**Background**

A laboratory that studies insect behaviour wants to let a live insect steer a vehicle. It needs a small, round research robot with differential drive. The insect rides on it, held by its back, and walks without getting anywhere. The robot goes where the insect tries to go. Near an obstacle the insect must be made to turn away, without harm.

**Goals**

- Carry insects of 5 to 20 g whose backs stand 5 to 20 mm above what they walk on. Mounting one takes no tools.
- Read walking ahead and back, and steps to either side, in increments of 1 mm or finer.
- Notice obstacles 50 to 250 mm away, straight ahead and about 30 degrees to each side, and warn the insect from the matching direction.
- Reach 0.4 m/s on a level floor within half a second, and stop again, without tipping.
- Run for 3 hours at 7.4 V and an average of 6 W.
- Report to a computer by Bluetooth.

**Constraints**

- At most 240 mm long, 210 mm wide and 190 mm high in any setting, and 1.25 kg.
- Apart from the running gear, nothing lies lower than 10 mm above the floor.
- People will pick it up by whatever stands highest.
- The surface that the insect walks on comes out by hand for cleaning.
- It is used indoors, dry, on smooth floors, and recharges in place from the laboratory's 12 V adapters.
- Five are built a year, as a middle-priced instrument.
- The maker is a small instrument workshop. There is no money for moulds or dies, and one technician assembles each robot with hand tools.

---

**What a five-gram animal can turn**

The lightest insect sets the hardest limit, so I start with what it walks on. A belt reads only ahead and back, and the brief also wants side steps. A ball reads both. A solid plastic ball of 40 mm would weigh about 35 g and resist a sudden step like 14 g at its skin. A table-tennis ball of the same size weighs 2.7 g and resists like 1.8 g, so I take that, lightly scuffed for grip.

The ball wedges itself between two 6 mm rollers at right angles and a miniature ball transfer opposite them, all 21 degrees below its equator. The three contact forces add up to W / sin 21° = 2.8 W, where W is the weight of ball and insect. Each roller gets 0.8 W at rest. Supports 45 degrees down would give only half of that. I put the roller that reads forward walking behind the ball, where the feet push it.

With 5 g on the ball, W is 0.076 N. I estimate that a roller keeps at least 0.3 W whichever way the ball turns. At a friction of 0.3 the ball then drives it with 0.3 × 0.3 × 0.076 N × 3 mm = 0.02 N mm. Two oiled miniature bearings should take about 0.006, so they are neither greased nor preloaded.

Each roller carries a disc with eight slots in a two-channel photo-interrupter. That gives 8 × 4 × 40/6 = 213 counts a turn of the ball, or 0.59 mm a count.

The body that holds all this has bearing seats on two axes and a tilted seat for the transfer. I print it in PA12 powder and drill the seats in line afterwards. An acetal plate clamps its flange to the deck. The ball lifts out through the plate's 41.5 mm bore.

**Holding the insect, and warning it**

The insect is taped under a small saddle on an M3 rod. A wing nut on the crown of an arch raises the rod, and a long nut run up under the crown clamps it, all by finger. The travel is 20.1 mm, so the tape stands 3.7 to 23.8 mm above the ball. At 0.5 mm a turn the full travel takes 40 turns, which I accept for a fine setting.

A bridge with two legs would be stiffer, but its legs would stand beside the animal. I use one aluminium strip, 25 × 2 mm, that rises behind the ball. It will serve as a handle. When a hand holds the robot level by the crown, its 11 N acts about 30 mm behind the axle. That puts 11 × 82.5 = 910 N mm on the foot at its outer screw hole. Over (25 − 3.4) × 2²/6 = 14.4 mm³ that is 63 MPa, against a yield of about 190, and a jerk of twice the load gives 126. A strip 15 mm wide would see 118 MPa, and 236 in the jerk, which would bend it.

For the warning I choose air, because a draught has a direction and does no harm. One fan with flaps would need a mechanism, so three 25 mm fans do it: one on the arch's nose and one on each side. The side fans blow across 23 mm ahead of the tether, where the head and antennae of a large insect are. Three infrared sensors with a range of 40 to 300 mm look ahead and 33 degrees to each side, and each starts its own fan.

**Where the weight goes**

Two gear motors on one axle nearly meet in the middle, and their tops stand 68 mm above the floor. The trackball's board and socket hang down to 58 mm. Over the axle, the ball would have to rise by 10 mm and would take its weight off the third wheel. So the ball goes 69.5 mm behind the axle, and the flat main board takes the space above the motors.

The deck is a 190 mm circle. Wheels outside a full circle would make the robot about 214 mm wide, over the limit, so I notch the sides and sink the 85 mm wheels into them. The deck is 5 mm acrylic, routed in one set-up. Aluminium of 2 mm would weigh much the same, but acrylic insulates, and its thick edge is kinder to the leads. In return it needs washers and modest torque: lock nuts on it get 0.2 N m over their running torque. The two screws into the rear spacers have no washers in the model yet and must get them.

A swivel castor carries the rear, on a steel tray that hangs from four spacers. The battery lies under the same tray in a bent steel cradle.

**Driving without lifting the castor**

Reaching 0.4 m/s in half a second takes 1.1 kg × 0.8 m/s² = 0.9 N. With 0.5 N allowed for rolling, that is 1.4 × 0.0425 / 2 = 0.03 N m a wheel. Small motors could give that, but the wheels overhang. Each carries about 4 N, 17.5 mm outside the gearbox's boss. If the robot is set down at ten times its weight, a 3 mm shaft sees about 260 MPa and a 6 mm shaft 33. I take 37 mm gear motors with 6 mm shafts and no outer bearing, and accept that the pair weighs 320 g.

These are 12 V, 200 rpm units. From 7.4 V they turn at about 120 rpm, or 0.53 m/s. Bare, they would stall at about 0.4 N m, and that is too much. I estimate the mass centre 30 mm behind the axle and 54 mm up, so hard braking lifts the castor at 30/54 = 0.56 g, or 0.12 to 0.13 N m a wheel. A front skid would cure that but catch on the floor. Instead the driver limits each motor to 0.18 A, which is 0.06 N m: half of what lifts the castor, and twice the 0.03 above, which leaves out the motors' own rotors. A limit of 0.33 A, or 0.11 N m, would leave a margin of only about a tenth.

**Five a year, one technician**

The motor, sensor and front fan brackets, arch, saddle, tray and cradle are laser-cut, and all but the flat tray are bent. Hubs, spacers, rollers and discs are turned from bar. The side fans stand on pieces of stock angle. Motors, wheels, castor, fans, sensors, bearings, ball and battery are bought.

Screw heads under the motor brackets would be hard to hold beside the motors, so the brackets have pressed-in studs and all their nuts are tightened from above. The outer studs run on upward and carry the main board.

Sensor leads plug in at the board's edges. The motor, battery, trackball and middle sensor leads pass through two slots in the deck, both wide enough for their plugs. Motors and battery use a different connector series from the fans, so a 5 V fan can't go into a motor output. Two fan leads can still be swapped, so the last test is that each sensor starts its own fan.

Brackets go on first, then motors, hubs and wheels. The trackball is built aside and lowered through the deck. Side fans, sensors and main board follow, then the leads, ball and arch, and last the tray with castor and battery. The battery comes out with two screws. The arch's nuts lie above the tray, so removing the arch means taking the tray off first.

**Against the brief**

- **Reading:** 0.59 mm a count, met for fineness only. Whether a 5 g insect is read fully is to be tested. On a rough ball I expect lost counts in steps back and to one side. So the ball is scuffed only lightly, to a friction near 0.3 that is still to be found by trial, which costs the feet some grip. The height of the interrupter's beams must be checked before ordering.
- **Insect's height, mounting and cleaning:** met, at 3.7 to 23.8 mm against 5 to 20. The saddle is set by finger. With it raised to the top, the ball comes out sideways by hand.
- **Insect's weight:** 20 g is only 0.2 N on the saddle, but whether the tape holds that on an insect's back is to be tested.
- **Obstacles:** met along the three lines of sight, which run 64 mm above the floor, and missed elsewhere. Lower things go unseen. At 250 mm those lines are about 205 mm apart, so a chair leg can pass unseen between them. Does the buyer accept these gaps, or want lower brackets and, in a second row, two more sensors? Those would only halve the gaps between the lines, to about 104 mm, so a thin leg could still be missed.
- **Warning:** to be tested. The side draughts may pass ahead of a short insect; if they do, the side fans must move back.
- **Speed:** 0.53 m/s against 0.4 by calculation at 7.4 V. Whether the motors still get there within half a second at the limit of 0.18 A is to be tested. Before that, the rotors' inertia, times the square of the gear ratio, must be added to the sum; if 0.06 N m is then too little, the limit or the gearing must change. A nearly empty pack at 6 V leaves about 0.44 m/s and little torque near the top, so that is to be tested too.
- **Tipping:** to be tested. The driver's limit of 0.06 N m is half of what lifts the castor, but that rests on an estimated mass centre. Drag in the motors and gears takes from the torque in starting and adds to it in braking, so both must be tried at this limit.
- **Running time:** met by calculation, at 7.4 V × 3.4 Ah / 6 W = 4.2 h with a new pack and 3.4 h with an aged one, at four fifths of its capacity. Cheaper 2.6 Ah cells of the same size would give 3.2 h when new but only 2.6 h when aged.
- **Bluetooth:** met, by a radio module on the main board.
- **Charging:** missed. The charger and its jack are planned for the main board. A place for the jack that the adapter's plug can reach, room for the charger and a way out for its heat must be worked out there, then tested.
- **Size:** met, at 209 × 189 mm, and 154 mm high or 169 with the tether fully up, against 240 × 210 × 190.
- **Mass:** about 1.1 kg estimated, inside 1.25, to be weighed.
- **Ground clearance:** met, with 11.5 mm under the cradle against 10.
- **Lifting by the arch:** met by calculation, at 63 of about 190 MPa for a steady lift and 126 in a jerk of twice the load. A jerk of three times the load would reach the yield and can bend the strip. With the tether fully up, its thin rod stands highest, and lifting by that is missed: held level, 11 × 41.5 = 460 N mm puts about 340 MPa on its 2.4 mm core, and a jerk of twice the load would bend it. The arch needs a guard that stands above the rod, and lifting by that is to be tested.
- **Cost:** not costed; parts and hours must be priced before release. No piece needs a mould or a die of its own.

**No charger yet**

The model that follows has neither the charger nor its jack, and that holds up its release. So do the guard for the rod, the washers for the rear spacers' screws, the pricing, the sum for the rotors, the check of the interrupter's beams, the trials of the ball's friction and of starting and braking, and the buyer's answer on the sensors.

design.py (build123d, millimetres) builds the pieces and their assembly, and ends with product, the parts list, where each made piece names the folder of its shop programs. Its other words: bodies: what moves as one, the first standing still; joins: how the copies of a body hold; joints: a tree, each at 0 in the pose drawn; after: joints that move first; lifts_off: kept on by its weight, or free to be pulled out; flexible: thin and springy; stops: copies that meet at the end of a range; couples: gears, screws, belts and cables; rolls: how it runs on the floor; cables: drawn only; order: each copy with the way it comes from, and how far; show: about six seconds of the product at work; along: threaded on before the wire is fixed; in_place: wound, tied or threaded where it sits; yearly: how many are made in a year; spec: the ratings, loads, sizes and flows of such a product; drives: what moves each axis; tools: tool points with their payload. Part 1 of 2:

FILE: design.py
"""Insect-steered research robot: a round deck on two driven wheels and a castor, with a trackball that a tethered insect walks on.

The axle's middle is x = y = 0. The front is -x and the left side is -y.
"""
from math import cos, radians, sin, tan

from build123d import *


UP = (Align.CENTER, Align.CENTER, Align.MIN)
DOWN = (Align.CENTER, Align.CENTER, Align.MAX)
SIDES = (-1, 1)  # left, right

# Standard fasteners and sheet
M3, M3_CLOSE, M3_CLEAR = 3, 3.2, 3.4
M25, M25_CLEAR = 2.5, 2.8
WASHER_T, NUT_H, NYLON_NUT_H = 0.5, 2.4, 4  # ISO 7089, ISO 4032 and ISO 10511, M3
CLINCH_D, CLINCH_H, CLINCH_HOLE, CLINCH_SHANK = 6.3, 1.5, 4.2, 0.9  # self-clinching nut M3
SHEET, THIN_SHEET = 2, 1.5  # each is bent to an inside radius of its own thickness

# Deck
DECK_D, DECK_T, DECK_X, DECK_TOP = 190, 5, 36, 78
DECK_Z = DECK_TOP - DECK_T
NOTCH_Y, NOTCH_X, NOTCH_R = 82, 45.5, 3
FRONT_SLOT_X, FRONT_SLOT_L, SLOT_W, SLOT_R = -27.5, 54, 7, 2.5
REAR_SLOT_X, REAR_SLOT_L, RIBBON_Y, MOTOR_LEAD_Y = 34, 44, -5, 19  # the ribbon and the motor leads pass with their plugs on
SPARE_D = 2.5
SPARE_HOLES = [(-39, 0)] + [(x, s * y) for x, y in ((-39, 22.5), (-48.5, 25), (57, 85), (91, 68.5), (92, 48.5), (112, 45)) for s in SIDES]
WELL_L, WELL_W, WELL_R = 55, 56, 3  # the trackball hangs through it

# Wheels and hubs
WHEEL_D, WHEEL_W, WHEEL_Y = 85, 10, 83.5
AXLE_Z = WHEEL_D / 2
RIM_D, RIM_T, RIM_BEAD = 74.6, 1.6, 1.5
SPOKES, SPOKE_W, SPOKE_H, SPOKE_SLOT, SPOKE_TURN = 6, 4.4, 7.5, (16, 31, 1.6), 7
SPOKE_CHANNEL = (14, 35, 3, 0.6)  # from and to what radius, width, depth
TREAD_RIBS, TREAD_GROOVE, TREAD_DEPTH = 120, 0.9, 0.4
WHEEL_PCD, WHEEL_SCREW_ANGLES = 20, (0, 120, 180, 300)
HUB_D, HUB_L, HUB_CHAMFER, SET_SCREW_ANGLE = 26, 9.5, 0.5, 240

# Gear motor 37 mm and its bracket
MOTOR_Y = 65  # the gearbox's face
GEARBOX_D, GEARBOX_L, CAN_D, CAN_L, SHAFT_OFF = 37, 22, 34.5, 30.8, 7
SHAFT_D, SHAFT_FLAT, SHAFT_L, FLAT_L, BOSS_D, BOSS_H = 6, 5.5, 21, 12, 12, 6
MOTOR_PCD, TERMINAL_X, TERMINAL_L = 31, 11, 6
MOTOR_HOLES = [(MOTOR_PCD / 2 * cos(radians(a)), SHAFT_OFF + MOTOR_PCD / 2 * sin(radians(a))) for a in (30, 150, 210, 330)]
BRACKET_W, BRACKET_FOOT, BRACKET_BELOW, BRACKET_R, BRACKET_TOE_R, BOSS_SLOT = 45, 39, 6, 2, 8, 12.4
BRACKET_H = DECK_Z - AXLE_Z
SHORT_STUD_Y = 32
MOTOR_WIRE_D, TIE_Y, TIE_ANGLE, TIE_W, TIE_T, TIE_HEAD = 1.3, 20, 45, 2.5, 1, (3.6, 5, 4.7)  # a tie holds the leads to the can, and relieves the tags
TIE_WIRE_R, TIE_WIRE_PITCH = (CAN_D + MOTOR_WIRE_D) / 2, 1.4

# Main board
BOARD_W, BOARD_L, BOARD_T, BOARD_R = 52, 142, 1.6, 5
STANDOFF_D, STANDOFF_L, STANDOFF_Z = 6, 3, DECK_TOP + WASHER_T + NYLON_NUT_H  # on the motor brackets' lock nuts
BOARD_Z = STANDOFF_Z + STANDOFF_L
BOARD_TOP = BOARD_Z + BOARD_T
STUD_X, STUD_Y = 16.5, 55
STUDS = [(sx * STUD_X, sy * STUD_Y) for sy in SIDES for sx in SIDES]
SHORT_STUDS = [(sx * STUD_X, sy * SHORT_STUD_Y) for sy in SIDES for sx in SIDES]
BOARD_SPARE_HOLE = (1, -62)
# JST PH side-entry sockets: the middle of the mouth, the way that it faces, its poles
SOCKET_IN = 0.5
FRONT_EDGE, REAR_EDGE, END_EDGE = SOCKET_IN - BOARD_W / 2, BOARD_W / 2 - SOCKET_IN, BOARD_L / 2 - SOCKET_IN
SOCKETS = {
    "middle sensor": (FRONT_EDGE, -45.5, 180, 3),
    "left sensor": (-8.5, -END_EDGE, 270, 3),
    "right sensor": (7.5, END_EDGE, 90, 3),
    "left fan": (REAR_EDGE, -63, 0, 2),
    "front fan": (REAR_EDGE, -31, 0, 2),
    "right fan": (REAR_EDGE, 63, 0, 2),
}
PH_PITCH, PH_DEPTH, PH_H, PH_ENTRY, PH_OUT = 2, 6, 5.5, 4.5, 4
BATTERY_SOCKET = (FRONT_EDGE - 1, 64, 180, 3)  # JST XH: plus, minus, thermistor
MOTOR_SOCKETS = [(REAR_EDGE, s * MOTOR_LEAD_Y, 0, 2) for s in SIDES]  # JST XH, so that fan and motor leads can't be swapped
XH_PITCH, XH_DEPTH, XH_H, XH_WALL, XH_GUARD = 2.5, 7, 6.1, 0.8, 4.5
PLUG_GRIP = 0.04  # the plugs hold by friction
HEADER_PITCH, HEADER_BASE, HEADER_PIN, RIBBON_POLES, RIBBON_PLUG_H = 2.54, 2.5, 0.64, 8, 8.5
RIBBON_HEADER, RIBBON_COLOURS = (6.5, -20), ["white", "blue", "red", "orange", "yellow", "green"]
SLEEVE_D, SLEEVE_BORE, SLEEVE_RISE, SLEEVE_R, SLEEVE_BEND = 2.1, 1.2, 3, 4.5, 70  # one over each wire's joint to the plug
RADIO_AT, RADIO_L, RADIO_W, RADIO_T, SHIELD_L, SHIELD_H = (-12.5, 6), 26, 13.4, 0.8, 20, 1.6
TALL_CAPS, TALL_CAP_D, TALL_CAP_H = [(0, 43), (18.5, 28)], 5, 11
CAN_CAPS, CAN_CAP_D, CAN_CAP_H, CAN_CAP_BASE = [(-11, 27.5), (-3, 27.5)], 6.3, 5.4, 1
SWITCH_AT, SWITCH_L, SWITCH_W, SWITCH_H = (-7, 65.5), 13, 7, 9.5
SWITCH_PITCH, SWITCH_HOLE = 4.7, 1.9
COVER_T, COVER_CHEEK = 0.4, (9, 6)  # the steel cover reaches down both sides
SWITCH_BUSH_D, SWITCH_BUSH_H, SWITCH_PIVOT, SWITCH_LEVER, SWITCH_TILT = 6, 9, 16.5, 13, 12.5

# Distance sensors
SENSOR_ANGLES = (180, 213, 147)  # middle, left, right, about the deck's centre
SENSOR_SCREW_R, SENSOR_OUT, SENSOR_DROP, SENSOR_HOLES = 87.5, 10, 9, 37
SENSOR_TONGUE_W, SENSOR_TONGUE_BACK, SENSOR_BAR_H = 10, 5, 8
SENSOR_L, SENSOR_H, SENSOR_BACK, SENSOR_DEPTH, SENSOR_FRONT_H, EAR_D, EAR_T = 29.5, 13, 6.3, 13.5, 8.4, 7.5, 1.5
SENSOR_SOCKET = (3.2, 11.5)  # its seat and its mouth

# Trackball; heights are measured from the ball's centre
BALL_D, BALL_WALL, BALL_X, BALL_Z = 40, 0.4, 69.5, 82.5
PLATE_L, PLATE_W, PLATE_T, PLATE_R = 58, 78, 5, 1
COLLAR_D, COLLAR_H, COLLAR_BORE, COLLAR_CHAMFER = 45.5, 3, 41.5, 0.3
LIP_D, LIP_DROP = 43, 0.8  # a step inside the collar
PLATE_SCREW_X, PLATE_SCREW_Y = 23, 33
PLATE_SCREWS = [(sx * PLATE_SCREW_X, sy * PLATE_SCREW_Y) for sy in SIDES for sx in SIDES]
FLANGE_L, FLANGE_W, FLANGE_T, FLANGE_R, FLANGE_PLAY = 54, 74, 2.3, 3.5, 0.3
RECESS_DEPTH = 2  # less than the thinnest flange, so the plate always clamps it
PLATE_Z = DECK_TOP + FLANGE_T - RECESS_DEPTH
FLANGE_Z = DECK_TOP - BALL_Z
BOWL_R, BOWL_WALL = 21, 1.6
# The ball wedges itself between two rollers and a ball transfer, all just under its equator. The forward roller lies behind it,
# where the feet push it. With W on the ball and a friction of 0.3, that roller is pressed with 0.8 W at rest and 1.1 W in walking
# ahead. Whichever way the ball is turned, each support keeps 0.3 W or more, and still 0.1 W at a friction of 0.5.
# Like any trackball it reads the two level axes: an insect turns about its hind legs, and the turn roller reads its side steps.
SEAT_ANGLE = 21  # below the equator
ROLLER_D, ROLLER_HALF = 6, 6
ROLLER_OFF, ROLLER_Z = (BALL_D + ROLLER_D) / 2 * cos(radians(SEAT_ANGLE)), -(BALL_D + ROLLER_D) / 2 * sin(radians(SEAT_ANGLE))
# With a 5 g insect the ball turns a roller with 0.02 N mm or more. Two oiled bearings take 0.006; greased, pressed or preloaded ones would skid.
BEARING_BORE, BEARING_D, BEARING_W, BEARING_RING_D, BEARING_FLANGE_D, BEARING_FLANGE_T = 3, 7, 3, 4.3, 8.1, 0.8  # F683ZZ
BEARING_SEAT = 7.1  # the outer rings are set in epoxy, with the roller to line them up
JOURNAL_D, SHOULDER_D, SHOULDER_L, ROLLER_CHAMFER = BEARING_BORE - 0.02, 4, 4.9, 0.3
END_FLOAT = 0.6  # the bearing at the disc locates the roller; the other floats on its journal
BEARING_IN = ROLLER_HALF + SHOULDER_L
BEARING_OUT = BEARING_IN + BEARING_W
PILLAR_W, PILLAR_IN, PILLAR_OUT = 10, 9.5, BEARING_OUT - BEARING_FLANGE_T
DISC_D, DISC_T, DISC_HUB_D, DISC_HUB_L, DISC_BORE = 13, 1, 5, 4, BEARING_BORE
DISC_SLOTS, DISC_SLOT_W, DISC_SLOT_R = 8, 1.5, 3.5
DISC_AT = BEARING_OUT + DISC_HUB_L + DISC_T / 2
ROLLER_END = DISC_AT + DISC_T / 2 + 0.5
BEARING_WAY, WINDOW_W, WINDOW_L = BEARING_W + 0.3, 12.5, 8.4  # bearings and discs come up from below, then go in along the roller
DISC_ROOM = 0.75  # from a disc's rim to the deck
RELIEF_D, RELIEF_OFF, RELIEF_DEPTH = 12, 20.5, 1.2  # in the plate, over the discs; it goes on either way round
RELIEFS = [(s * RELIEF_OFF, -s * RELIEF_OFF) for s in SIDES]
TRANSFER_BALL, TRANSFER_D, TRANSFER_L, TRANSFER_RIM_D, TRANSFER_RIM_T, TRANSFER_OUT = 4, 7.5, 4, 9, 1, 1.2
TRANSFER_FACE = TRANSFER_BALL / 2 - TRANSFER_OUT  # from the small ball's centre
TRANSFER_ANGLE, TRANSFER_SEAT, TRANSFER_RECESS = 225, 7.6, 9.6
TRANSFER_BOSS_D = TRANSFER_RECESS + 2 * BOWL_WALL  # a full wall round the recess for the rim
POST_D, POST_OFF, POST_PILOT, POST_DEEP = 5.5, 20.5, 1.7, 6
POSTS = [(POST_OFF * cos(radians(a)), POST_OFF * sin(radians(a))) for a in (45, 165, 285)]
PICKUP_Z = -17  # top of the trackball board
BOWL_GAP = 2  # from that board up to the bowl's lower rim, which overhangs a chip capacitor
PICKUP_L, PICKUP_W, PICKUP_R, PICKUP_HOLE, PICKUP_BORE = 52, 52, 3, 2.4, 24
PICKUP_SOCKET = (SOCKET_IN - PICKUP_L / 2, -7, 180, 6)  # on the underside
GATE_L, GATE_W, GATE_H, GATE_GAP, GATE_FLOOR = 5.5, 4, 5.7, 3, 1.5
GATES = [(ROLLER_OFF, -DISC_AT, 90), (-DISC_AT, ROLLER_OFF, 0)]

# Arch and tether. The strip bears 39 N at the tether within 0.6 of its yield; the robot weighs 11 N.
ARCH_W, ARCH_TOP, ARCH_BACK, ARCH_R, ARCH_TOE = 25, 145, 121, 33, 99.5
SADDLE_W, TONGUE_W = 15, 15  # the front fan bracket's tongue stays narrow, between the fan's nuts
NOSE_X, NOSE_ANGLE, NOSE_L = 55, 25, 31.5
NOSE_SCREWS, NOSE_SPARE, FOOT_SCREWS = (19, 27), 7, (104, 112.5)
TETHER_X, ROD_L, THREAD_PITCH = 71.5, 42, 0.5
SADDLE_Z, SADDLE_FLAT, SADDLE_R, SADDLE_ANGLE, SADDLE_WING, TAPE_T = 107, 6, 6, 30, 6, 0.8
LONG_NUT_Z, LONG_NUT_L = 119, 10
NUT_RISE = ARCH_TOP - SHEET - LONG_NUT_Z - LONG_NUT_L  # the long nut's way up to the crown
NUT_DROP = LONG_NUT_Z - (SADDLE_Z + SHEET + CLINCH_H + NUT_H)  # and down to the saddle's nut
TETHER_RISE = NUT_RISE + NUT_DROP  # at the top, the ball rolls out sideways under the saddle
TURN_PER_MM = 360 / THREAD_PITCH
WING_SPAN, WING_H, WING_T, WING_BOSS_D, WING_BOSS_H, WING_TURN = 20, 9, 2.6, 8.5, 3.5, -48
FLUTE_D, FLUTE_ANGLE = 2.4, 42  # beside each wing

# Fans
FAN_S, FAN_T, FAN_HOLES, FAN_BORE, FAN_HUB, FAN_BLADES, FAN_STRUT = 25, 7, 20, 23.6, 14, 7, 1.4
FRONT_FAN_X, FRONT_FAN_Z, TONGUE_START, FAN_BAR_W, FAN_BAR_H = 25, 113, 12, 26, 6.5
FAN_BAR_Z = FRONT_FAN_Z + FAN_HOLES / 2
SIDE_FAN_X, SIDE_FAN_Y, SIDE_FAN_Z = 48.5, 45, 102.5
ANGLE_L, ANGLE_H, ANGLE_FOOT, ANGLE_SCREW = 32, 20, 10, 4  # aluminium angle 20 x 10 x 2
AIR_WAY_D = 21
LEAD_SLOT_X, LEAD_SLOT_W, LEAD_SLOT_DEPTH = 7, 2.6, 1.3  # the leads leave by a groove across the frame
HANK_L, HANK_W, HANK_PITCH, HANK_TIE_D = 15, 10.5, 2.1, 4.3  # each fan's spare lead is coiled and tied
ANGLE_SCREWS = [(SIDE_FAN_X + sx * FAN_HOLES / 2, sy * (SIDE_FAN_Y + ANGLE_SCREW)) for sx in SIDES for sy in SIDES]

# Castor, tray and battery. The mass centre lies 30 behind the axle and 54 up, so the castor would lift at 0.13 N m a wheel.
CASTOR_X, CASTOR_H, CASTOR_D, CASTOR_W, CASTOR_TRAIL = 109, 34, 25, 13, 12
CASTOR_PLATE, CASTOR_PITCH, CASTOR_T, CASTOR_RACE = (38, 32), (30, 23), 1, 24
CASTOR_SCREWS = [(CASTOR_X + sx * CASTOR_PITCH[0] / 2, sy * CASTOR_PITCH[1] / 2) for sx in SIDES for sy in SIDES]
REAR_SCREW = (111, 20.5)
SPACERS = ANGLE_SCREWS[2:] + [(REAR_SCREW[0], s * REAR_SCREW[1]) for s in SIDES]
SPACER_D, SPACER_THREAD, SPACER_DRILL, SPACER_CHAMFER = 8, 9, 11, 0.4
SPACER_L = DECK_Z - CASTOR_H - SHEET
TRAY_CORNERS, TRAY_R = [(42, 30), (50, 55), (65, 55), (84, 28), (118, 28), (129, 16)], 4
PACK_X, CRADLE_SCREW_Y = SPACERS[1]
PACK_L, PACK_W, PACK_H = 68, 37, 19
PAD_L, PAD_W, PAD_T, PAD_SQUEEZED = 50, 24, 3, 2
PACK_PLAY, CRADLE_W, CRADLE_END, CRADLE_TAB_W, CRADLE_TAB_H = 0.6, 24, 55, 20, 13
CRADLE_DEPTH = PAD_SQUEEZED + PACK_H

DECK_STUDS = STUDS + SHORT_STUDS  # close holes, which locate the motor brackets
DECK_SCREWS = (
    ANGLE_SCREWS + SPACERS[2:] + [(x, 0) for x in FOOT_SCREWS]
    + [(BALL_X + x, y) for x, y in PLATE_SCREWS]
    + [(DECK_X + SENSOR_SCREW_R * cos(radians(a)), SENSOR_SCREW_R * sin(radians(a))) for a in SENSOR_ANGLES]
)


def strip(corners, radii, thickness):
    """The edge view of bent sheet: one face runs through the corners, and the metal lies to its left."""
    points = [Vector(p) for p in corners]
    lefts = [Vector(0, 0, 1).cross(b - a).normalized() for a, b in zip(points, points[1:])]
    mitres = [lefts[0], *((a + b) / (1 + a.dot(b)) for a, b in zip(lefts, lefts[1:])), lefts[-1]]
    others = [p + m * thickness for p, m in zip(points, mitres)]
    with BuildSketch(mode=Mode.PRIVATE) as view:
        with BuildLine():
            Polyline(*points, *others[::-1], close=True)
        make_face()
        for k, radius in enumerate(radii, 1):
            to_left = lefts[k - 1].cross(lefts[k]).Z > 0
            fillet(view.vertices().sort_by_distance(points[k])[0], radius + thickness * to_left)
            fillet(view.vertices().sort_by_distance(others[k])[0], radius + thickness * (not to_left))
    return view.sketch


def nose_point(along, below=0):
    """A point (x, z) of the arch's nose, measured down the slope from its bend and in from its top face."""
    c, s = cos(radians(NOSE_ANGLE)), sin(radians(NOSE_ANGLE))
    return NOSE_X - along * c + below * s, ARCH_TOP - along * s - below * c


def on_nose(along, below=0):
    x, z = nose_point(along, below)
    return Location((x, 0, z), (0, -NOSE_ANGLE, 0))


TONGUE_END = (NOSE_X + SHEET * sin(radians(NOSE_ANGLE)) - FRONT_FAN_X) / cos(radians(NOSE_ANGLE))


# ---------------------------------------------------------------- made pieces


def deck_outline():
    with BuildSketch(mode=Mode.PRIVATE) as outline:
        with Locations((DECK_X, 0)):
            Circle(DECK_D / 2)
        with Locations([(NOTCH_X - DECK_D / 2, s * (NOTCH_Y + DECK_D / 4)) for s in SIDES]):
            RectangleRounded(DECK_D, DECK_D / 2, NOTCH_R, mode=Mode.SUBTRACT)  # wheel notches
    return outline.sketch


def deck_openings():
    with BuildSketch(mode=Mode.PRIVATE) as openings:
        with Locations((BALL_X, 0)):
            RectangleRounded(WELL_L, WELL_W, WELL_R)
        with Locations([Location((BALL_X + x, y), a) for x, y, a in GATES]):
            RectangleRounded(SLOT_W, DISC_D + 2 * DISC_ROOM, SLOT_R)  # notches for the encoder discs
        with Locations((FRONT_SLOT_X, 0)):
            RectangleRounded(SLOT_W, FRONT_SLOT_L, SLOT_R)
        with Locations((REAR_SLOT_X, 0)):
            RectangleRounded(SLOT_W, REAR_SLOT_L, SLOT_R)
    return openings.sketch


def make_deck():
    with BuildPart() as deck:
        with BuildSketch():
            add(deck_outline())
            add(deck_openings(), mode=Mode.SUBTRACT)
        extrude(amount=DECK_T)
        with Locations(DECK_SCREWS):
            Hole(M3_CLEAR / 2)
        with Locations(DECK_STUDS):
            Hole(M3_CLOSE / 2)
        with Locations(SPARE_HOLES):
            Hole(SPARE_D / 2)
    return deck.part


BRACKET_STUDS = [Location((s * STUD_X, BRACKET_H, y - MOTOR_Y), (-90, 0, 0)) for s in SIDES for y in (STUD_Y, SHORT_STUD_Y)]


def make_motor_bracket():
    """The origin is on the shaft at the gearbox's face; y is up and z points to the wheel."""
    with BuildPart() as bracket:
        with BuildSketch(Plane.YZ):
            add(strip([(-BRACKET_BELOW, 0), (BRACKET_H - SHEET, 0), (BRACKET_H - SHEET, -BRACKET_FOOT)], [SHEET], SHEET))
        extrude(amount=BRACKET_W / 2, both=True)
        fillet(bracket.edges().filter_by(Axis.Z).group_by(Axis.Y)[0], BRACKET_TOE_R)
        fillet(bracket.edges().filter_by(Axis.Y).group_by(Axis.Z)[0], BRACKET_R)
        with BuildSketch():
            with Locations((0, -BRACKET_BELOW)):
                SlotCenterToCenter(2 * BRACKET_BELOW, BOSS_SLOT, rotation=90)  # the gearbox's boss slides up into it
            with Locations(MOTOR_HOLES):
                Circle(M3_CLEAR / 2)
        extrude(amount=SHEET, mode=Mode.SUBTRACT)
        with Locations(BRACKET_STUDS):
            Hole(M3 / 2, SHEET)  # for self-clinching studs
    return bracket.part


def make_hub():
    """The bore takes the motor's 6 mm D shaft, and the wheel lies on z = HUB_L."""
    with BuildPart() as hub:
        Cylinder(HUB_D / 2, HUB_L, align=UP)
        Hole(SHAFT_D / 2)
        chamfer(hub.edges().filter_by(GeomType.CIRCLE), HUB_CHAMFER)
        with Locations([Rot(0, 0, a) * Pos(WHEEL_PCD / 2, 0) for a in WHEEL_SCREW_ANGLES]):
            Hole(M3 / 2)
        with Locations(Rot(0, 0, SET_SCREW_ANGLE) * Location((0, 0, HUB_L / 2), (0, 90, 0))):
            Cylinder(M3 / 2, HUB_D, align=UP, mode=Mode.SUBTRACT)
    return hub.part


def make_tray():
    with BuildPart() as tray:
        with BuildSketch() as outline:
            Polygon(*[(x, -y) for x, y in TRAY_CORNERS], *TRAY_CORNERS[::-1], align=None)
            fillet(outline.vertices(), TRAY_R)
        extrude(amount=SHEET)
        with Locations(SPACERS + CASTOR_SCREWS):
            Hole(M3_CLEAR / 2)
    return tray.part


def make_tray_spacer():
    with BuildPart() as spacer:
        Cylinder(SPACER_D / 2, SPACER_L, align=UP)
        chamfer(spacer.edges().filter_by(GeomType.CIRCLE), SPACER_CHAMFER)
        with Locations(Pos(0, 0, SPACER_L), Rot(180, 0, 0)):
            Hole(M3 / 2, SPACER_THREAD)
            Hole((M3 - THREAD_PITCH) / 2, SPACER_DRILL)
    return spacer.part


def make_battery_cradle():
    """A hat section whose flanges lie under the tray, at z = 0, with a tab on each side of the pack."""
    x, y, floor = PACK_W / 2 + PACK_PLAY, PACK_L / 2 + PACK_PLAY, -CRADLE_DEPTH
    with BuildPart() as cradle:
        with BuildSketch(Plane.YZ):
            add(strip([(CRADLE_END, 0), (y, 0), (y, floor), (-y, floor), (-y, 0), (-CRADLE_END, 0)], [THIN_SHEET] * 4, THIN_SHEET))
        extrude(amount=CRADLE_W / 2, both=True)
        ends = cradle.edges().filter_by(Axis.Z).group_by(Axis.Y)
        fillet(ends[0] + ends[-1], TRAY_R)
        with BuildSketch(Plane.XZ):
            add(strip([(x, floor + CRADLE_TAB_H), (x, floor), (-x, floor), (-x, floor + CRADLE_TAB_H)], [THIN_SHEET] * 2, THIN_SHEET))
        extrude(amount=CRADLE_TAB_W / 2, both=True)
        fillet(cradle.edges().filter_by(Axis.X).filter_by_position(Axis.Z, floor + CRADLE_TAB_H - 0.1, floor + CRADLE_TAB_H + 0.1), BRACKET_R)
        with Locations([(0, s * CRADLE_SCREW_Y) for s in SIDES]):
            Hole(M3_CLEAR / 2)
    return cradle.part


def make_battery_pad():
    with BuildPart() as pad:
        with BuildSketch():
            RectangleRounded(PAD_W, PAD_L, TRAY_R)
        extrude(amount=PAD_T)
    return pad.part


def make_sensor_bracket():
    """The origin is the screw hole, under the deck; x points outward."""
    bar_z = -SENSOR_DROP
    with BuildPart() as bracket:
        with BuildSketch(Plane.XZ):
            add(strip([(SENSOR_OUT, bar_z), (SENSOR_OUT, 0), (-SENSOR_TONGUE_BACK, 0)], [SHEET], SHEET))
        extrude(amount=SENSOR_TONGUE_W / 2, both=True)
        fillet(bracket.edges().filter_by(Axis.Z).group_by(Axis.X)[0], BRACKET_R)
        Hole(M3_CLEAR / 2, SHEET)
        with BuildSketch(Plane.YZ.offset(SENSOR_OUT)):
            with Locations((0, bar_z)):
                SlotCenterToCenter(SENSOR_HOLES, SENSOR_BAR_H)
                with GridLocations(SENSOR_HOLES, 0, 2, 1):
                    Circle(M3_CLEAR / 2, mode=Mode.SUBTRACT)
        extrude(amount=-SHEET)
    return bracket.part


def make_trackball_plate():
    with BuildPart() as plate:
        with BuildSketch():
            RectangleRounded(PLATE_L, PLATE_W, PLATE_R)
        extrude(amount=PLATE_T)
        Cylinder(COLLAR_D / 2, PLATE_T + COLLAR_H, align=UP)
        with Locations((0, 0, PLATE_T + COLLAR_H)):
            CounterBoreHole(COLLAR_BORE / 2, LIP_D / 2, LIP_DROP)
        chamfer(plate.edges().group_by(Axis.Z)[-1], COLLAR_CHAMFER)
        with BuildSketch():  # recess that locates and clamps the body's flange
            RectangleRounded(FLANGE_L + 2 * FLANGE_PLAY, FLANGE_W + 2 * FLANGE_PLAY, FLANGE_R)
        extrude(amount=RECESS_DEPTH, mode=Mode.SUBTRACT)
        with Locations(RELIEFS):  # room for the encoder discs
            Cylinder(RELIEF_D / 2, RECESS_DEPTH + RELIEF_DEPTH, align=UP, mode=Mode.SUBTRACT)
        with Locations(PLATE_SCREWS):
            Hole(M3_CLEAR / 2)
    return plate.part


# Each roller's axis, with z toward its disc, and the ball transfer's, with z toward the ball; all about the ball's centre
ROLLER_PLANES = [Plane((ROLLER_OFF, 0, ROLLER_Z), (1, 0, 0), (0, -1, 0)), Plane((0, ROLLER_OFF, ROLLER_Z), (0, -1, 0), (-1, 0, 0))]
TRANSFER_PLANE = Plane(Rot(0, 0, TRANSFER_ANGLE) * Rot(0, SEAT_ANGLE, 0) * Plane(((BALL_D + TRANSFER_BALL) / 2, 0, 0), (0, -1, 0), (-1, 0, 0)).location)


def hanger(width, drop):
    """A lug that hangs from the flange and ends round about an axis."""
    with BuildSketch(mode=Mode.PRIVATE) as lug:
        Circle(width / 2)
        Rectangle(width, drop, align=(Align.CENTER, Align.MIN))
    return lug.sketch


def make_trackball_body():
    """A bowl under a flange, about the ball's centre; dirt falls out at its open bottom. The ball touches only its three supports."""
    rim_seat = TRANSFER_PLANE.offset(TRANSFER_FACE - TRANSFER_RIM_T)
    with BuildPart() as body:
        Sphere(BOWL_R + BOWL_WALL)
        with BuildSketch(TRANSFER_PLANE.offset(TRANSFER_FACE)):  # boss for the ball transfer
            add(hanger(TRANSFER_BOSS_D, TRANSFER_BOSS_D / 2))
        extrude(amount=-TRANSFER_RIM_T - TRANSFER_L)
        split(bisect_by=Plane.XY.offset(FLANGE_Z), keep=Keep.BOTTOM)
        split(bisect_by=Plane.XY.offset(PICKUP_Z + BOWL_GAP), keep=Keep.TOP)
        with BuildSketch(Plane.XY.offset(FLANGE_Z)):
            RectangleRounded(FLANGE_L, FLANGE_W, FLANGE_R)
            with Locations(PLATE_SCREWS):
                Circle(M3_CLEAR / 2, mode=Mode.SUBTRACT)
        extrude(amount=FLANGE_T)
        with BuildSketch(Plane.XY.offset(PICKUP_Z)):  # posts for the board
            with Locations(POSTS):
                Circle(POST_D / 2)
        extrude(amount=FLANGE_Z - PICKUP_Z)
        for plane in ROLLER_PLANES:
            with BuildSketch(plane.offset(PILLAR_IN), plane.offset(-PILLAR_OUT)):
                add(hanger(PILLAR_W, FLANGE_Z - ROLLER_Z))
            extrude(amount=PILLAR_OUT - PILLAR_IN)
        Sphere(BOWL_R, mode=Mode.SUBTRACT)
        for plane in ROLLER_PLANES:
            with Locations(plane):
                Cylinder(BEARING_SEAT / 2, 2 * PILLAR_OUT, mode=Mode.SUBTRACT)  # seats for F683 bearings, drilled in line
                Cylinder(ROLLER_D / 2 + 0.7, 2 * PILLAR_IN, mode=Mode.SUBTRACT)  # window for the roller
            with Locations(plane.offset(PILLAR_OUT), plane.offset(-PILLAR_OUT - BEARING_FLANGE_T - BEARING_WAY)):
                Cylinder(BEARING_FLANGE_D / 2 + 0.3, BEARING_FLANGE_T + BEARING_WAY, align=UP, mode=Mode.SUBTRACT)
            with Locations(plane.offset(BEARING_OUT + BEARING_WAY)):  # window for the disc
                Box(WINDOW_W, DISC_D, WINDOW_L, align=(Align.CENTER, Align.MIN, Align.MIN), mode=Mode.SUBTRACT)
        with BuildSketch(rim_seat):  # the transfer's rim lies on this shoulder
            add(hanger(TRANSFER_RECESS, TRANSFER_RIM_D))
        extrude(amount=TRANSFER_L, mode=Mode.SUBTRACT)
        with Locations(rim_seat):
            Hole(TRANSFER_SEAT / 2, TRANSFER_L)
        with Locations([(x, y, PICKUP_Z) for x, y in POSTS]):
            Cylinder(POST_PILOT / 2, POST_DEEP, align=UP, mode=Mode.SUBTRACT)
    return body.part


def make_roller():
    """Short and of aluminium: with its disc it moves like 1.3 g, so that it follows a sudden start."""
    with BuildPart() as roller:
        with Locations((0, 0, -BEARING_OUT)):
            Cylinder(JOURNAL_D / 2, BEARING_OUT + ROLLER_END, align=UP)
        with Locations((0, 0, BEARING_IN)):
            Cylinder(SHOULDER_D / 2, 2 * BEARING_IN - END_FLOAT, align=DOWN)  # the shoulder touches the inner ring only
        Cylinder(ROLLER_D / 2, 2 * ROLLER_HALF)
        ends = roller.edges().filter_by(GeomType.CIRCLE).group_by(Axis.Z)
        chamfer(ends[0] + ends[-1], ROLLER_CHAMFER)
    return roller.part


def make_encoder_disc():
    """Bonded on the roller with retaining compound; its nose, at z = 0, holds the bearing's inner ring to the shoulder."""
    with BuildPart() as disc:
        with BuildSketch(Plane.XY.offset(DISC_HUB_L)):
            Circle(DISC_D / 2)
            with PolarLocations(DISC_SLOT_R + DISC_D / 4, DISC_SLOTS):
                SlotCenterToCenter(DISC_D / 2, DISC_SLOT_W, mode=Mode.SUBTRACT)
        extrude(amount=DISC_T)
        with BuildSketch(Plane.XZ):
            Polygon((0, 0), (BEARING_RING_D / 2, 0), (DISC_HUB_D / 2, (DISC_HUB_D - BEARING_RING_D) / 2), (DISC_HUB_D / 2, DISC_HUB_L), (0, DISC_HUB_L), align=None)
        revolve(axis=Axis.Z)
        Hole(DISC_BORE / 2)
    return disc.part


def make_trackball_board():
    with BuildPart() as board:
        with BuildSketch():
            RectangleRounded(PICKUP_L, PICKUP_W, PICKUP_R)
        extrude(amount=BOARD_T)
        Hole(PICKUP_BORE / 2)  # the ball dips through it
        with Locations(POSTS):
            Hole(PICKUP_HOLE / 2)
    return board.part


def make_main_board():
    with BuildPart() as board:
        with BuildSketch():
            RectangleRounded(BOARD_W, BOARD_L, BOARD_R)
        extrude(amount=BOARD_T)
        with Locations(STUDS + [BOARD_SPARE_HOLE]):
            Hole(M3_CLOSE / 2)
        with Locations(SWITCH_AT):
            with GridLocations(SWITCH_PITCH, 0, 3, 1):
                Hole(SWITCH_HOLE / 2)  # the switch's lugs
    return board.part


def make_arch():
    with BuildPart() as arch:
        with BuildSketch(Plane.XZ):
            add(strip([(ARCH_TOE, DECK_TOP), (ARCH_BACK, DECK_TOP), (ARCH_BACK, ARCH_TOP), (NOSE_X, ARCH_TOP), nose_point(NOSE_L)], [SHEET, ARCH_R - SHEET, SHEET], SHEET))
        extrude(amount=ARCH_W / 2, both=True)
        with Locations([(x, 0, DECK_TOP + SHEET) for x in FOOT_SCREWS], (TETHER_X, 0, ARCH_TOP), [on_nose(s) for s in (*NOSE_SCREWS, NOSE_SPARE)]):
            Hole(M3_CLEAR / 2, SHEET)
    return arch.part


def saddle_underside():
    knee = SADDLE_FLAT / 2 + SADDLE_R * tan(radians(SADDLE_ANGLE / 2))
    wing = knee - SADDLE_FLAT / 2 + SADDLE_WING
    x, z = knee + wing * cos(radians(SADDLE_ANGLE)), -wing * sin(radians(SADDLE_ANGLE))
    return [(-x, z), (-knee, 0), (knee, 0), (x, z)]


def make_saddle():
    with BuildPart() as saddle:
        with BuildSketch(Plane.XZ):
            add(strip(saddle_underside(), [SADDLE_R] * 2, SHEET))
        extrude(amount=SADDLE_W / 2, both=True)
        Hole(CLINCH_HOLE / 2)
    return saddle.part


def make_front_fan_bracket():
    with BuildPart() as bracket:
        with BuildSketch(Plane.XZ):
            add(strip([nose_point(TONGUE_START, SHEET), nose_point(TONGUE_END, SHEET), (FRONT_FAN_X, FAN_BAR_Z)], [SHEET], SHEET))
        extrude(amount=TONGUE_W / 2, both=True)
        with BuildSketch(Plane.YZ.offset(FRONT_FAN_X)):
            with Locations((0, FAN_BAR_Z)):
                RectangleRounded(FAN_BAR_W, FAN_BAR_H, BRACKET_R)
        extrude(amount=SHEET)
        with Locations([Location((FRONT_FAN_X + SHEET, s * FAN_HOLES / 2, FAN_BAR_Z), (0, 90, 0)) for s in SIDES]):
            Hole(M25_CLEAR / 2, SHEET)
        with Locations([on_nose(s, SHEET) for s in NOSE_SCREWS]):
            Hole(CLINCH_HOLE / 2, SHEET)  # for clinch nuts
    return bracket.part


def make_side_fan_bracket():
    """The origin is the angle's heel; the foot points to +y."""
    fan_z = SIDE_FAN_Z - DECK_TOP
    with BuildPart() as bracket:
        with BuildSketch(Plane.YZ):
            Rectangle(ANGLE_FOOT, SHEET, align=Align.MIN)
            Rectangle(SHEET, ANGLE_H, align=Align.MIN)
        extrude(amount=ANGLE_L / 2, both=True)
        with BuildSketch(Plane.XZ):
            with Locations((0, fan_z)):
                Circle(AIR_WAY_D / 2)  # way for the air
            with Locations([(s * FAN_HOLES / 2, fan_z - FAN_HOLES / 2) for s in SIDES]):
                Circle(M25_CLEAR / 2)
        extrude(amount=-SHEET, mode=Mode.SUBTRACT)
        with Locations([(s * FAN_HOLES / 2, SHEET + ANGLE_SCREW) for s in SIDES]):
            Hole(M3_CLEAR / 2)
    return bracket.part


# ---------------------------------------------------------------- bought units


def make_gear_motor():
    """The gearbox's face lies on z = 0, and its middle toward -y from the shaft."""
    with BuildPart() as motor:
        with Locations((0, -SHAFT_OFF, 0)):
            Cylinder(GEARBOX_D / 2, 3, align=DOWN)  # front plate
            Cylinder(GEARBOX_D / 2 - 0.3, GEARBOX_L, align=DOWN)
            with Locations((0, 0, 1 - GEARBOX_L)):
                Cylinder(GEARBOX_D / 2, 1, align=DOWN)  # rear plate
            Cylinder(CAN_D / 2, GEARBOX_L + CAN_L, align=DOWN)
        fillet(motor.edges().filter_by(GeomType.CIRCLE).group_by(Axis.Z)[0], 2)
        with Locations((0, -SHAFT_OFF, 0)):
            with PolarLocations(MOTOR_PCD / 2, 6, 30):
                Hole(M3 / 2, 3)
        Cylinder(BOSS_D / 2, BOSS_H, align=UP)
        Cylinder(SHAFT_D / 2 + 0.03, 2 * BOSS_H, mode=Mode.SUBTRACT)
        with Locations((0, -SHAFT_OFF, -GEARBOX_L - CAN_L)):
            Cylinder(5, 2.5, align=DOWN)  # rear bearing
            with GridLocations(2 * TERMINAL_X, 0, 2, 1):
                Box(0.5, 3, TERMINAL_L, align=DOWN)
    return motor.part


def make_motor_shaft():
    with BuildPart() as shaft:
        with Locations((0, 0, SHAFT_L)):
            Cylinder(SHAFT_D / 2, SHAFT_L + BOSS_H - 0.1, align=DOWN)
        chamfer(shaft.edges().group_by(Axis.Z)[-1], 0.5)
        with Locations((0, SHAFT_FLAT, SHAFT_L)):
            Box(SHAFT_D, SHAFT_D, FLAT_L, align=DOWN, mode=Mode.SUBTRACT)  # the flat faces +y
    return shaft.part


def make_cable_tie():
    """Drawn tight round the motor's can and the two leads, which lie toward +x."""
    with BuildPart() as tie:
        for strap, mode in ((TIE_T, Mode.ADD), (0, Mode.SUBTRACT)):
            with BuildSketch():
                Circle(CAN_D / 2 + strap)
                with Locations((TIE_WIRE_R, 0)):
                    SlotCenterToCenter(TIE_WIRE_PITCH, MOTOR_WIRE_D + 2 * strap, rotation=90)
                make_hull()
            extrude(amount=TIE_W / 2, both=True, mode=mode)
        with Locations((-CAN_D / 2 - TIE_T / 2, 0)):
            Box(*TIE_HEAD, align=(Align.MAX, Align.CENTER, Align.CENTER))
    return tie.part


def make_hank_tie():
    with BuildPart() as tie:
        Cylinder(HANK_TIE_D / 2 + TIE_T, TIE_W)
        with Locations((-HANK_TIE_D / 2 - TIE_T / 2, 0)):
            Box(*TIE_HEAD, align=(Align.MAX, Align.CENTER, Align.CENTER))
        fillet(tie.edges().filter_by(Axis.X), 0.8)
        Hole(HANK_TIE_D / 2)
    return tie.part


def make_ribbon_sleeve():
    with BuildPart() as sleeve:
        with BuildSketch():
            Circle(SLEEVE_D / 2)
            Circle(SLEEVE_BORE / 2, mode=Mode.SUBTRACT)
        extrude(amount=SLEEVE_RISE)
        revolve(sleeve.faces().sort_by(Axis.Z)[-1], Axis((SLEEVE_R, 0, SLEEVE_RISE), (0, 1, 0)), SLEEVE_BEND)
    return sleeve.part


def make_wheel():
    inner, outer, slot_w = SPOKE_SLOT
    start, end, channel_w, channel_depth = SPOKE_CHANNEL
    with BuildPart() as wheel:
        Cylinder(RIM_D / 2, WHEEL_W, align=UP)
        with Locations((0, 0, WHEEL_W / 2)):
            Cylinder(RIM_D / 2 + RIM_BEAD, WHEEL_W / 4)  # keeps the tyre on
        Hole(RIM_D / 2 - RIM_T)
        with BuildSketch() as web:
            Circle(WHEEL_PCD / 2 - 2)
            with PolarLocations((RIM_D - RIM_T) / 4, SPOKES):
                Rectangle((RIM_D - RIM_T) / 2, SPOKE_W)
            with PolarLocations(WHEEL_PCD / 2, SPOKES):
                Circle(M3 + 0.2)
            with PolarLocations(WHEEL_PCD / 2, SPOKES):
                Circle(M3_CLOSE / 2, mode=Mode.SUBTRACT)
            with PolarLocations((inner + outer) / 2, SPOKES):
                SlotOverall(outer - inner, slot_w, mode=Mode.SUBTRACT)
        extrude(web.sketch, amount=SPOKE_H)
        with BuildSketch(Plane.XY.offset(SPOKE_H)):  # leaves a raised edge on each side of a spoke
            with PolarLocations((start + end) / 2, SPOKES):
                SlotOverall(end - start, channel_w)
        extrude(amount=-channel_depth, mode=Mode.SUBTRACT)
        Cylinder(SHAFT_D / 2 + 1.5, WHEEL_W - 0.5, align=UP)
        fillet(wheel.edges().filter_by(GeomType.CIRCLE).filter_by_position(Axis.Z, WHEEL_W - 0.6, WHEEL_W - 0.4), 1)
        Cylinder(SHAFT_D / 2 + 0.05, 4, align=UP, mode=Mode.SUBTRACT)  # centres on the shaft's end
        Hole(M3 / 2)
    return wheel.part


def make_tyre():
    with BuildPart() as tyre:
        Cylinder(WHEEL_D / 2, WHEEL_W, align=UP)
        chamfer(tyre.edges().filter_by(GeomType.CIRCLE), 2 * TREAD_DEPTH)
        Hole(RIM_D / 2)
        with Locations((0, 0, WHEEL_W / 2)):
            Cylinder(RIM_D / 2 + RIM_BEAD, WHEEL_W / 4, mode=Mode.SUBTRACT)
        with BuildSketch():
            with PolarLocations(WHEEL_D / 2, TREAD_RIBS, 180 / TREAD_RIBS - SPOKE_TURN):
                Rectangle(2 * TREAD_DEPTH, TREAD_GROOVE)
        extrude(amount=WHEEL_W, mode=Mode.SUBTRACT)
    return tyre.part


CASTOR_CROWN, CASTOR_AXLE = -5.5, CASTOR_D / 2 - CASTOR_H


def make_castor_plate():
    with BuildPart() as plate:
        with BuildSketch():
            RectangleRounded(*CASTOR_PLATE, 3)
            with GridLocations(*CASTOR_PITCH, 2, 2):
                Circle(M3_CLEAR / 2, mode=Mode.SUBTRACT)
        extrude(amount=-CASTOR_T)
        with Locations((0, 0, -CASTOR_T)):
            Cone(CASTOR_RACE / 2 - 2, CASTOR_RACE / 2, 2.2, align=DOWN)  # upper ball race
        Cylinder(2, CASTOR_T - CASTOR_CROWN + 0.1, align=DOWN)  # king pin
        with Locations((0, 0, CASTOR_CROWN - CASTOR_T - 0.1)):
            Cylinder(3.5, 1, align=DOWN)
    return plate.part


def make_castor_fork():
    inside = CASTOR_W + 1
    with BuildPart() as fork:
        with BuildSketch(Plane.XZ):
            with Locations((CASTOR_TRAIL, CASTOR_AXLE)):
                Circle(4)
            with Locations((0, CASTOR_CROWN - 1.5)):
                Rectangle(CASTOR_RACE - 4, 3)
            make_hull()
        extrude(amount=inside / 2 + CASTOR_T, both=True)
        with Locations((0, 0, CASTOR_CROWN - CASTOR_T)):
            Box(2 * CASTOR_H, inside, CASTOR_H, align=DOWN, mode=Mode.SUBTRACT)
        with Locations((0, 0, CASTOR_CROWN)):
            Cone(CASTOR_RACE / 2, CASTOR_RACE / 2 - 2, 2.25, align=UP)  # lower ball race
        Hole(2.05)
        with Locations(Location((CASTOR_TRAIL, 0, CASTOR_AXLE), (90, 0, 0))):
            Cylinder(2, inside + 4 * CASTOR_T)  # riveted axle
    return fork.part


def make_castor_wheel():
    with BuildPart() as wheel:
        Cylinder(CASTOR_D / 2, CASTOR_W)
        fillet(wheel.edges().filter_by(GeomType.CIRCLE), 2.5)
        Cylinder(4, CASTOR_W + 0.8)
        Hole(2.05)
    return wheel.part


def make_battery():
    with BuildPart() as pack:
        with BuildSketch(Plane.XZ):
            SlotOverall(PACK_W, PACK_H)
        extrude(amount=PACK_L / 2, both=True)
        fillet(pack.edges().group_by(Axis.Y)[0] + pack.edges().group_by(Axis.Y)[-1], 1)
    return pack.part


def make_ball():
    with BuildPart() as ball:
        Sphere(BALL_D / 2)
        Sphere(BALL_D / 2 - BALL_WALL, mode=Mode.SUBTRACT)
    return ball.part


def make_transfer_cup():
    """About its ball's centre; the bed of small balls isn't drawn."""
    with BuildPart() as cup:
        with Locations((0, 0, TRANSFER_FACE)):
            Cylinder(TRANSFER_RIM_D / 2, TRANSFER_RIM_T, align=DOWN)
            Cylinder(TRANSFER_D / 2, TRANSFER_RIM_T + TRANSFER_L, align=DOWN)
        chamfer(cup.edges().group_by(Axis.Z)[0], 0.4)
        Sphere(TRANSFER_BALL / 2 + 0.03, mode=Mode.SUBTRACT)
    return cup.part


def make_transfer_ball():
    with BuildPart() as ball:
        Sphere(TRANSFER_BALL / 2)
    return ball.part


def make_ring(bore, outside, width):
    with BuildPart() as ring:
        Cylinder(outside / 2, width, align=UP)
        Hole(bore / 2)
    return ring.part


def make_flanged_outer_ring():
    with BuildPart() as ring:
        Cylinder(BEARING_D / 2, BEARING_W, align=UP)
        with Locations((0, 0, BEARING_W)):
            Cylinder(BEARING_FLANGE_D / 2, BEARING_FLANGE_T, align=DOWN)
        Hole(BEARING_RING_D / 2 + 0.05)
        with Locations(Pos(0, 0, BEARING_W), Rot(180, 0, 0)):
            Hole(BEARING_D / 2 - 0.5, 0.3)  # the shields lie in from the faces
    return ring.part


def make_photo_interrupter():
    with BuildPart() as gate:
        Box(GATE_L, GATE_W, GATE_H, align=UP)
        with Locations((0, 0, GATE_FLOOR)):
            Box(GATE_GAP, GATE_W, GATE_H, align=UP, mode=Mode.SUBTRACT)
    return gate.part


def make_saddle_tape():
    with BuildPart() as tape:
        with BuildSketch(Plane.XZ):
            add(strip(saddle_underside()[::-1], [SADDLE_R - TAPE_T] * 2, TAPE_T))
        extrude(amount=SADDLE_W / 2, both=True)
    return tape.part


def make_fan_frame():
    """The outlet, with the struts, lies on z = 0."""
    with BuildPart() as frame:
        with BuildSketch():
            RectangleRounded(FAN_S, FAN_S, 2)
            Circle(FAN_BORE / 2, mode=Mode.SUBTRACT)
            with GridLocations(FAN_HOLES, FAN_HOLES, 2, 2):
                Circle(M25_CLEAR / 2, mode=Mode.SUBTRACT)
            with Locations((LEAD_SLOT_X, -FAN_S / 2)):
                Rectangle(LEAD_SLOT_W, 2 * LEAD_SLOT_DEPTH, mode=Mode.SUBTRACT)
        extrude(amount=FAN_T)
        with BuildSketch():
            Circle(FAN_HUB / 2)  # the motor's base
            with PolarLocations((FAN_HUB + FAN_BORE) / 4, 3, -90):
                Rectangle((FAN_BORE - FAN_HUB) / 2 + 0.6, 1.8)
        extrude(amount=FAN_STRUT)
        Cylinder(1.5, FAN_T - 2, align=UP)  # bearing tube
    return frame.part


def make_fan_rotor():
    low, high = FAN_STRUT + 0.3, FAN_T - 0.4
    with BuildPart() as rotor:
        for k in range(FAN_BLADES):
            with Locations(Rot(0, 0, 360 / FAN_BLADES * k) * Location(((FAN_HUB + FAN_BORE) / 4, 0, (low + high) / 2), (38, 0, 0))):
                Box((FAN_BORE - FAN_HUB) / 2 + 2, 6.4, 0.6)
        Cylinder(FAN_BORE / 2 - 0.4, FAN_T, align=UP, mode=Mode.INTERSECT)
        with Locations((0, 0, low)):
            Cylinder(FAN_HUB / 2, high - low, align=UP)
        fillet(rotor.edges().group_by(Axis.Z)[-1], 0.4)
        Cylinder(1.55, FAN_T - 1.95, align=UP, mode=Mode.SUBTRACT)
    return rotor.part


EMITTER_Y, RECEIVER_Y, LENS_D = 10, -9.5, 6.4

def make_distance_sensor():
    """The back lies on x = 0 and the lenses look along x, with the socket upward."""
    with BuildPart() as case:
        Box(SENSOR_BACK, SENSOR_L, SENSOR_H, align=(Align.MIN, Align.CENTER, Align.CENTER))
        with BuildSketch(Plane.YZ):
            SlotCenterToCenter(SENSOR_HOLES, EAR_D)
            with GridLocations(SENSOR_HOLES, 0, 2, 1):
                Circle(M3_CLOSE / 2, mode=Mode.SUBTRACT)
        extrude(amount=EAR_T)
        Box(SENSOR_DEPTH - 2, SENSOR_L, SENSOR_FRONT_H, align=(Align.MIN, Align.CENTER, Align.CENTER))
        with BuildSketch(Plane.YZ):  # hoods of the emitter and the receiver
            with Locations((EMITTER_Y, 0)):
                Rectangle(7.5, SENSOR_FRONT_H - 1)
            with Locations((-5.6, 0)):
                Rectangle(16.3, SENSOR_FRONT_H - 1)
        extrude(amount=SENSOR_DEPTH)
        with BuildSketch(Plane.YZ.offset(SENSOR_DEPTH)):
            with Locations((EMITTER_Y, 0)):
                Circle(LENS_D / 2)
            with Locations((-5.6, 0)):
                Rectangle(15.1, LENS_D)
        extrude(amount=-1.8, mode=Mode.SUBTRACT)
        with Locations([Location((SENSOR_DEPTH - 3.6, y, 0), (0, 90, 0)) for y in (EMITTER_Y, RECEIVER_Y)]):
            Sphere(LENS_D / 2)  # lenses
        with Locations((1, 0, SENSOR_FRONT_H / 2)):
            Box(SENSOR_BACK, 10.1, SENSOR_H, align=(Align.MIN, Align.CENTER, Align.MIN), mode=Mode.SUBTRACT)  # the board's tab comes out here
    return case.part


def make_sensor_tab():
    seat, mouth = SENSOR_SOCKET
    with BuildPart() as tab:
        with Locations((seat, 0, SENSOR_FRONT_H / 2)):
            Box(1.2, 10.1, mouth - SENSOR_FRONT_H / 2, align=(Align.MAX, Align.CENTER, Align.MIN))
    return tab.part


def plug_width(poles, pitch):
    return pitch * (poles - 1) + 3.8


def make_socket(poles, depth=PH_DEPTH, height=PH_H, wall=1.05, guard=1.3, pitch=PH_PITCH, slits=False):
    """JST, side entry: it stands on z = 0 and its mouth, at x = 0, faces +x."""
    width = plug_width(poles, pitch)
    with BuildPart() as socket:
        Box(depth, width + 2 * wall, height, align=(Align.MAX, Align.CENTER, Align.MIN))
        with Locations([(-depth, s * (width / 2 + wall - 0.4), 0) for s in SIDES]):
            Box(guard, 0.8, 3, align=(Align.MAX, Align.CENTER, Align.MIN))  # guards beside the solder tails
        with Locations((0, 0, height / 2)):
            Box(PH_ENTRY, width, height - 1.8, align=(Align.MAX, Align.CENTER, Align.CENTER), mode=Mode.SUBTRACT)
        if slits:
            with Locations([(0, s * (width / 2 - 1), height) for s in SIDES]):
                Box(PH_ENTRY, 0.8, 1, align=(Align.MAX, Align.CENTER, Align.MAX), mode=Mode.SUBTRACT)
    return socket.part


def make_plug(poles, height=PH_H, pitch=PH_PITCH):
    width = plug_width(poles, pitch)
    with BuildPart() as plug:
        with Locations((0, 0, height / 2)):
            Box(PH_ENTRY, width + PLUG_GRIP, height - 1.8 + PLUG_GRIP, align=(Align.MAX, Align.CENTER, Align.CENTER))
            Box(PH_OUT, width + 0.6, height - 1, align=(Align.MIN, Align.CENTER, Align.CENTER))
        with Locations((PH_OUT, 0, height / 2)):
            Box(1.2, width + 2.2, height - 0.6, align=(Align.MAX, Align.CENTER, Align.CENTER))  # finger grip
            with GridLocations(0, pitch, 1, poles):
                Box(2, 1.5, 2, mode=Mode.SUBTRACT)  # wire entries
    return plug.part


def ribbon_pins():
    """Pin 1 is pulled and its way in the plug is blanked, so the plug goes on one way round only."""
    return [(0, (k - (RIBBON_POLES - 1) / 2) * HEADER_PITCH) for k in range(1, RIBBON_POLES)]


def make_ribbon_header():
    with BuildPart() as header:
        Box(HEADER_PITCH, RIBBON_POLES * HEADER_PITCH, HEADER_BASE, align=UP)
        with Locations(ribbon_pins()):
            Box(HEADER_PIN, HEADER_PIN, HEADER_BASE + 6, align=UP)
    return header.part


def make_ribbon_plug():
    with BuildPart() as plug:
        Box(HEADER_PITCH, RIBBON_POLES * HEADER_PITCH, RIBBON_PLUG_H, align=UP)
        with Locations(ribbon_pins()):
            Box(HEADER_PIN - PLUG_GRIP, HEADER_PIN - PLUG_GRIP, 6.5, align=UP, mode=Mode.SUBTRACT)
        with Locations([(x, y, RIBBON_PLUG_H) for x, y in ribbon_pins()]):
            Cylinder(SLEEVE_BORE / 2 - 0.03, SLEEVE_RISE - 0.5, align=UP)  # solder tails
    return plug.part


def make_radio_board():
    with BuildPart() as board:
        Box(RADIO_L, RADIO_W, RADIO_T, align=UP)
    return board.part


def make_radio_shield():
    with BuildPart() as shield:
        with BuildSketch(Plane.XY.offset(RADIO_T)):
            with Locations(((RADIO_L - SHIELD_L) / 2 - 0.2, 0)):
                RectangleRounded(SHIELD_L, RADIO_W - 0.6, 0.5)
        extrude(amount=SHIELD_H)
    return shield.part


def make_tall_capacitor():
    with BuildPart() as can:
        Cylinder(TALL_CAP_D / 2, TALL_CAP_H, align=UP)
        fillet(can.edges().filter_by(GeomType.CIRCLE), 0.5)
        with Locations((0, 0, TALL_CAP_H)):
            Hole(TALL_CAP_D / 2 - 1, 0.2)
    return can.part


def make_can_capacitor():
    with BuildPart() as can:
        Cylinder(CAN_CAP_D / 2, CAN_CAP_H, align=UP)
        fillet(can.edges().group_by(Axis.Z)[-1], 0.4)
        Box(CAN_CAP_D + 0.3, CAN_CAP_D + 0.3, CAN_CAP_BASE, align=UP)
        chamfer(can.edges().filter_by(Axis.Z).group_by(Axis.Y)[0], 1.2)  # marks the plus side
    return can.part


def make_switch_case():
    with BuildPart() as case:
        Box(SWITCH_L, SWITCH_W, SWITCH_H - COVER_T, align=UP)
        fillet(case.edges().filter_by(Axis.Z), 0.5)
    return case.part


def make_switch_bush():
    with BuildPart() as bush:
        with Locations((0, 0, SWITCH_H)):
            Box(SWITCH_L - 1, SWITCH_W + 2 * COVER_T, COVER_T, align=DOWN)  # steel cover
            with GridLocations(0, SWITCH_W + COVER_T, 1, 2):
                Box(COVER_CHEEK[0], COVER_T, COVER_CHEEK[1], align=DOWN)
            Cylinder(SWITCH_BUSH_D / 2, SWITCH_BUSH_H, align=UP)
        chamfer(bush.edges().group_by(Axis.Z)[-1], 0.4)
        with BuildSketch(Plane.XZ):  # the bush's thread, as rings
            with Locations((SWITCH_BUSH_D / 2, SWITCH_H + SWITCH_BUSH_H / 2)):
                with GridLocations(0, 0.75, 1, 10):
                    RegularPolygon(0.3, 4)
        revolve(axis=Axis.Z, mode=Mode.SUBTRACT)
        with Locations((0, 0, SWITCH_PIVOT)):
            Sphere(2.15, mode=Mode.SUBTRACT)
            Cone(1.3, 1.8, SWITCH_H + SWITCH_BUSH_H - SWITCH_PIVOT, align=UP, mode=Mode.SUBTRACT)
    return bush.part


def make_switch_lever():
    with BuildPart() as lever:
        Sphere(2.1)
        Cone(0.9, 1.2, SWITCH_LEVER, align=UP)
        fillet(lever.edges().group_by(Axis.Z)[-1], 0.9)
    return lever.part


# ---------------------------------------------------------------- standard parts


def make_cap_screw(d, length):
    """ISO 4762."""
    head, key = {M3: (5.5, 2.5), M25: (4.5, 2)}[d]
    with BuildPart() as screw:
        Cylinder(head / 2, d, align=UP)
        Cylinder(d / 2, length, align=DOWN)
        rims = screw.edges().filter_by(GeomType.CIRCLE).group_by(Axis.Z)
        chamfer(rims[0] + rims[-1], 0.3)
        with BuildSketch(Plane.XY.offset(d)):
            RegularPolygon(key / 2, 6, major_radius=False)
        extrude(amount=-0.55 * d, mode=Mode.SUBTRACT)
    return screw.part


def make_set_screw(length):
    """ISO 4026 M3."""
    with BuildPart() as screw:
        Cylinder(M3 / 2, length, align=DOWN)
        chamfer(screw.edges().group_by(Axis.Z)[0], 0.35)
        with BuildSketch():
            RegularPolygon(0.75, 6, major_radius=False)
        extrude(amount=-2, mode=Mode.SUBTRACT)
    return screw.part


def make_tapping_screw():
    """Pan head, 2.2 x 6.5."""
    with BuildPart() as screw:
        with BuildSketch(Plane.XZ):
            Polygon((0, -6.5), (0.2, -6.5), (1.1, -4.75), (1.1, 0), (2.1, 0), (2.1, 1), (1.4, 1.8), (0, 1.8), align=None)
        revolve(axis=Axis.Z)
        with BuildSketch(Plane.XY.offset(1.8)):
            Rectangle(2.2, 0.5)
            Rectangle(0.5, 2.2)
        extrude(amount=-1, mode=Mode.SUBTRACT)
    return screw.part


def make_hexagon(d, flats, height):
    """A nut or long nut, threaded right through."""
    with BuildPart() as nut:
        Cylinder(0.59 * flats, height, align=UP)
        chamfer(nut.edges().filter_by(GeomType.CIRCLE), 0.08 * flats)
        with BuildSketch():
            RegularPolygon(flats / 2, 6, major_radius=False)
        extrude(amount=height, mode=Mode.INTERSECT)
        Hole(d / 2)
    return nut.part


def make_nylon_nut():
    """ISO 10511 M3."""
    with BuildPart() as nut:
        add(make_hexagon(M3, 5.5, NUT_H))
        with Locations((0, 0, NUT_H)):
            Cylinder(2.6, NYLON_NUT_H - NUT_H, align=UP)
        chamfer(nut.edges().group_by(Axis.Z)[-1], 0.4)
        Hole(M3 / 2)
    return nut.part


def make_clinch_nut():
    with BuildPart() as nut:
        Cylinder(CLINCH_D / 2, CLINCH_H, align=UP)
        Cylinder(CLINCH_HOLE / 2, CLINCH_SHANK, align=DOWN)
        Hole(M3 / 2)
    return nut.part


def make_stud(length):
    """Self-clinching, M3; its head ends flush with the sheet, at z = 0."""
    with BuildPart() as stud:
        Cylinder(M3 / 2, length, align=UP)
        chamfer(stud.edges().group_by(Axis.Z)[-1], 0.35)
    return stud.part


def make_pin(d, length, align):
    with BuildPart() as pin:
        Cylinder(d / 2, length, align=align)
        chamfer(pin.edges().filter_by(GeomType.CIRCLE), 0.3)
    return pin.part
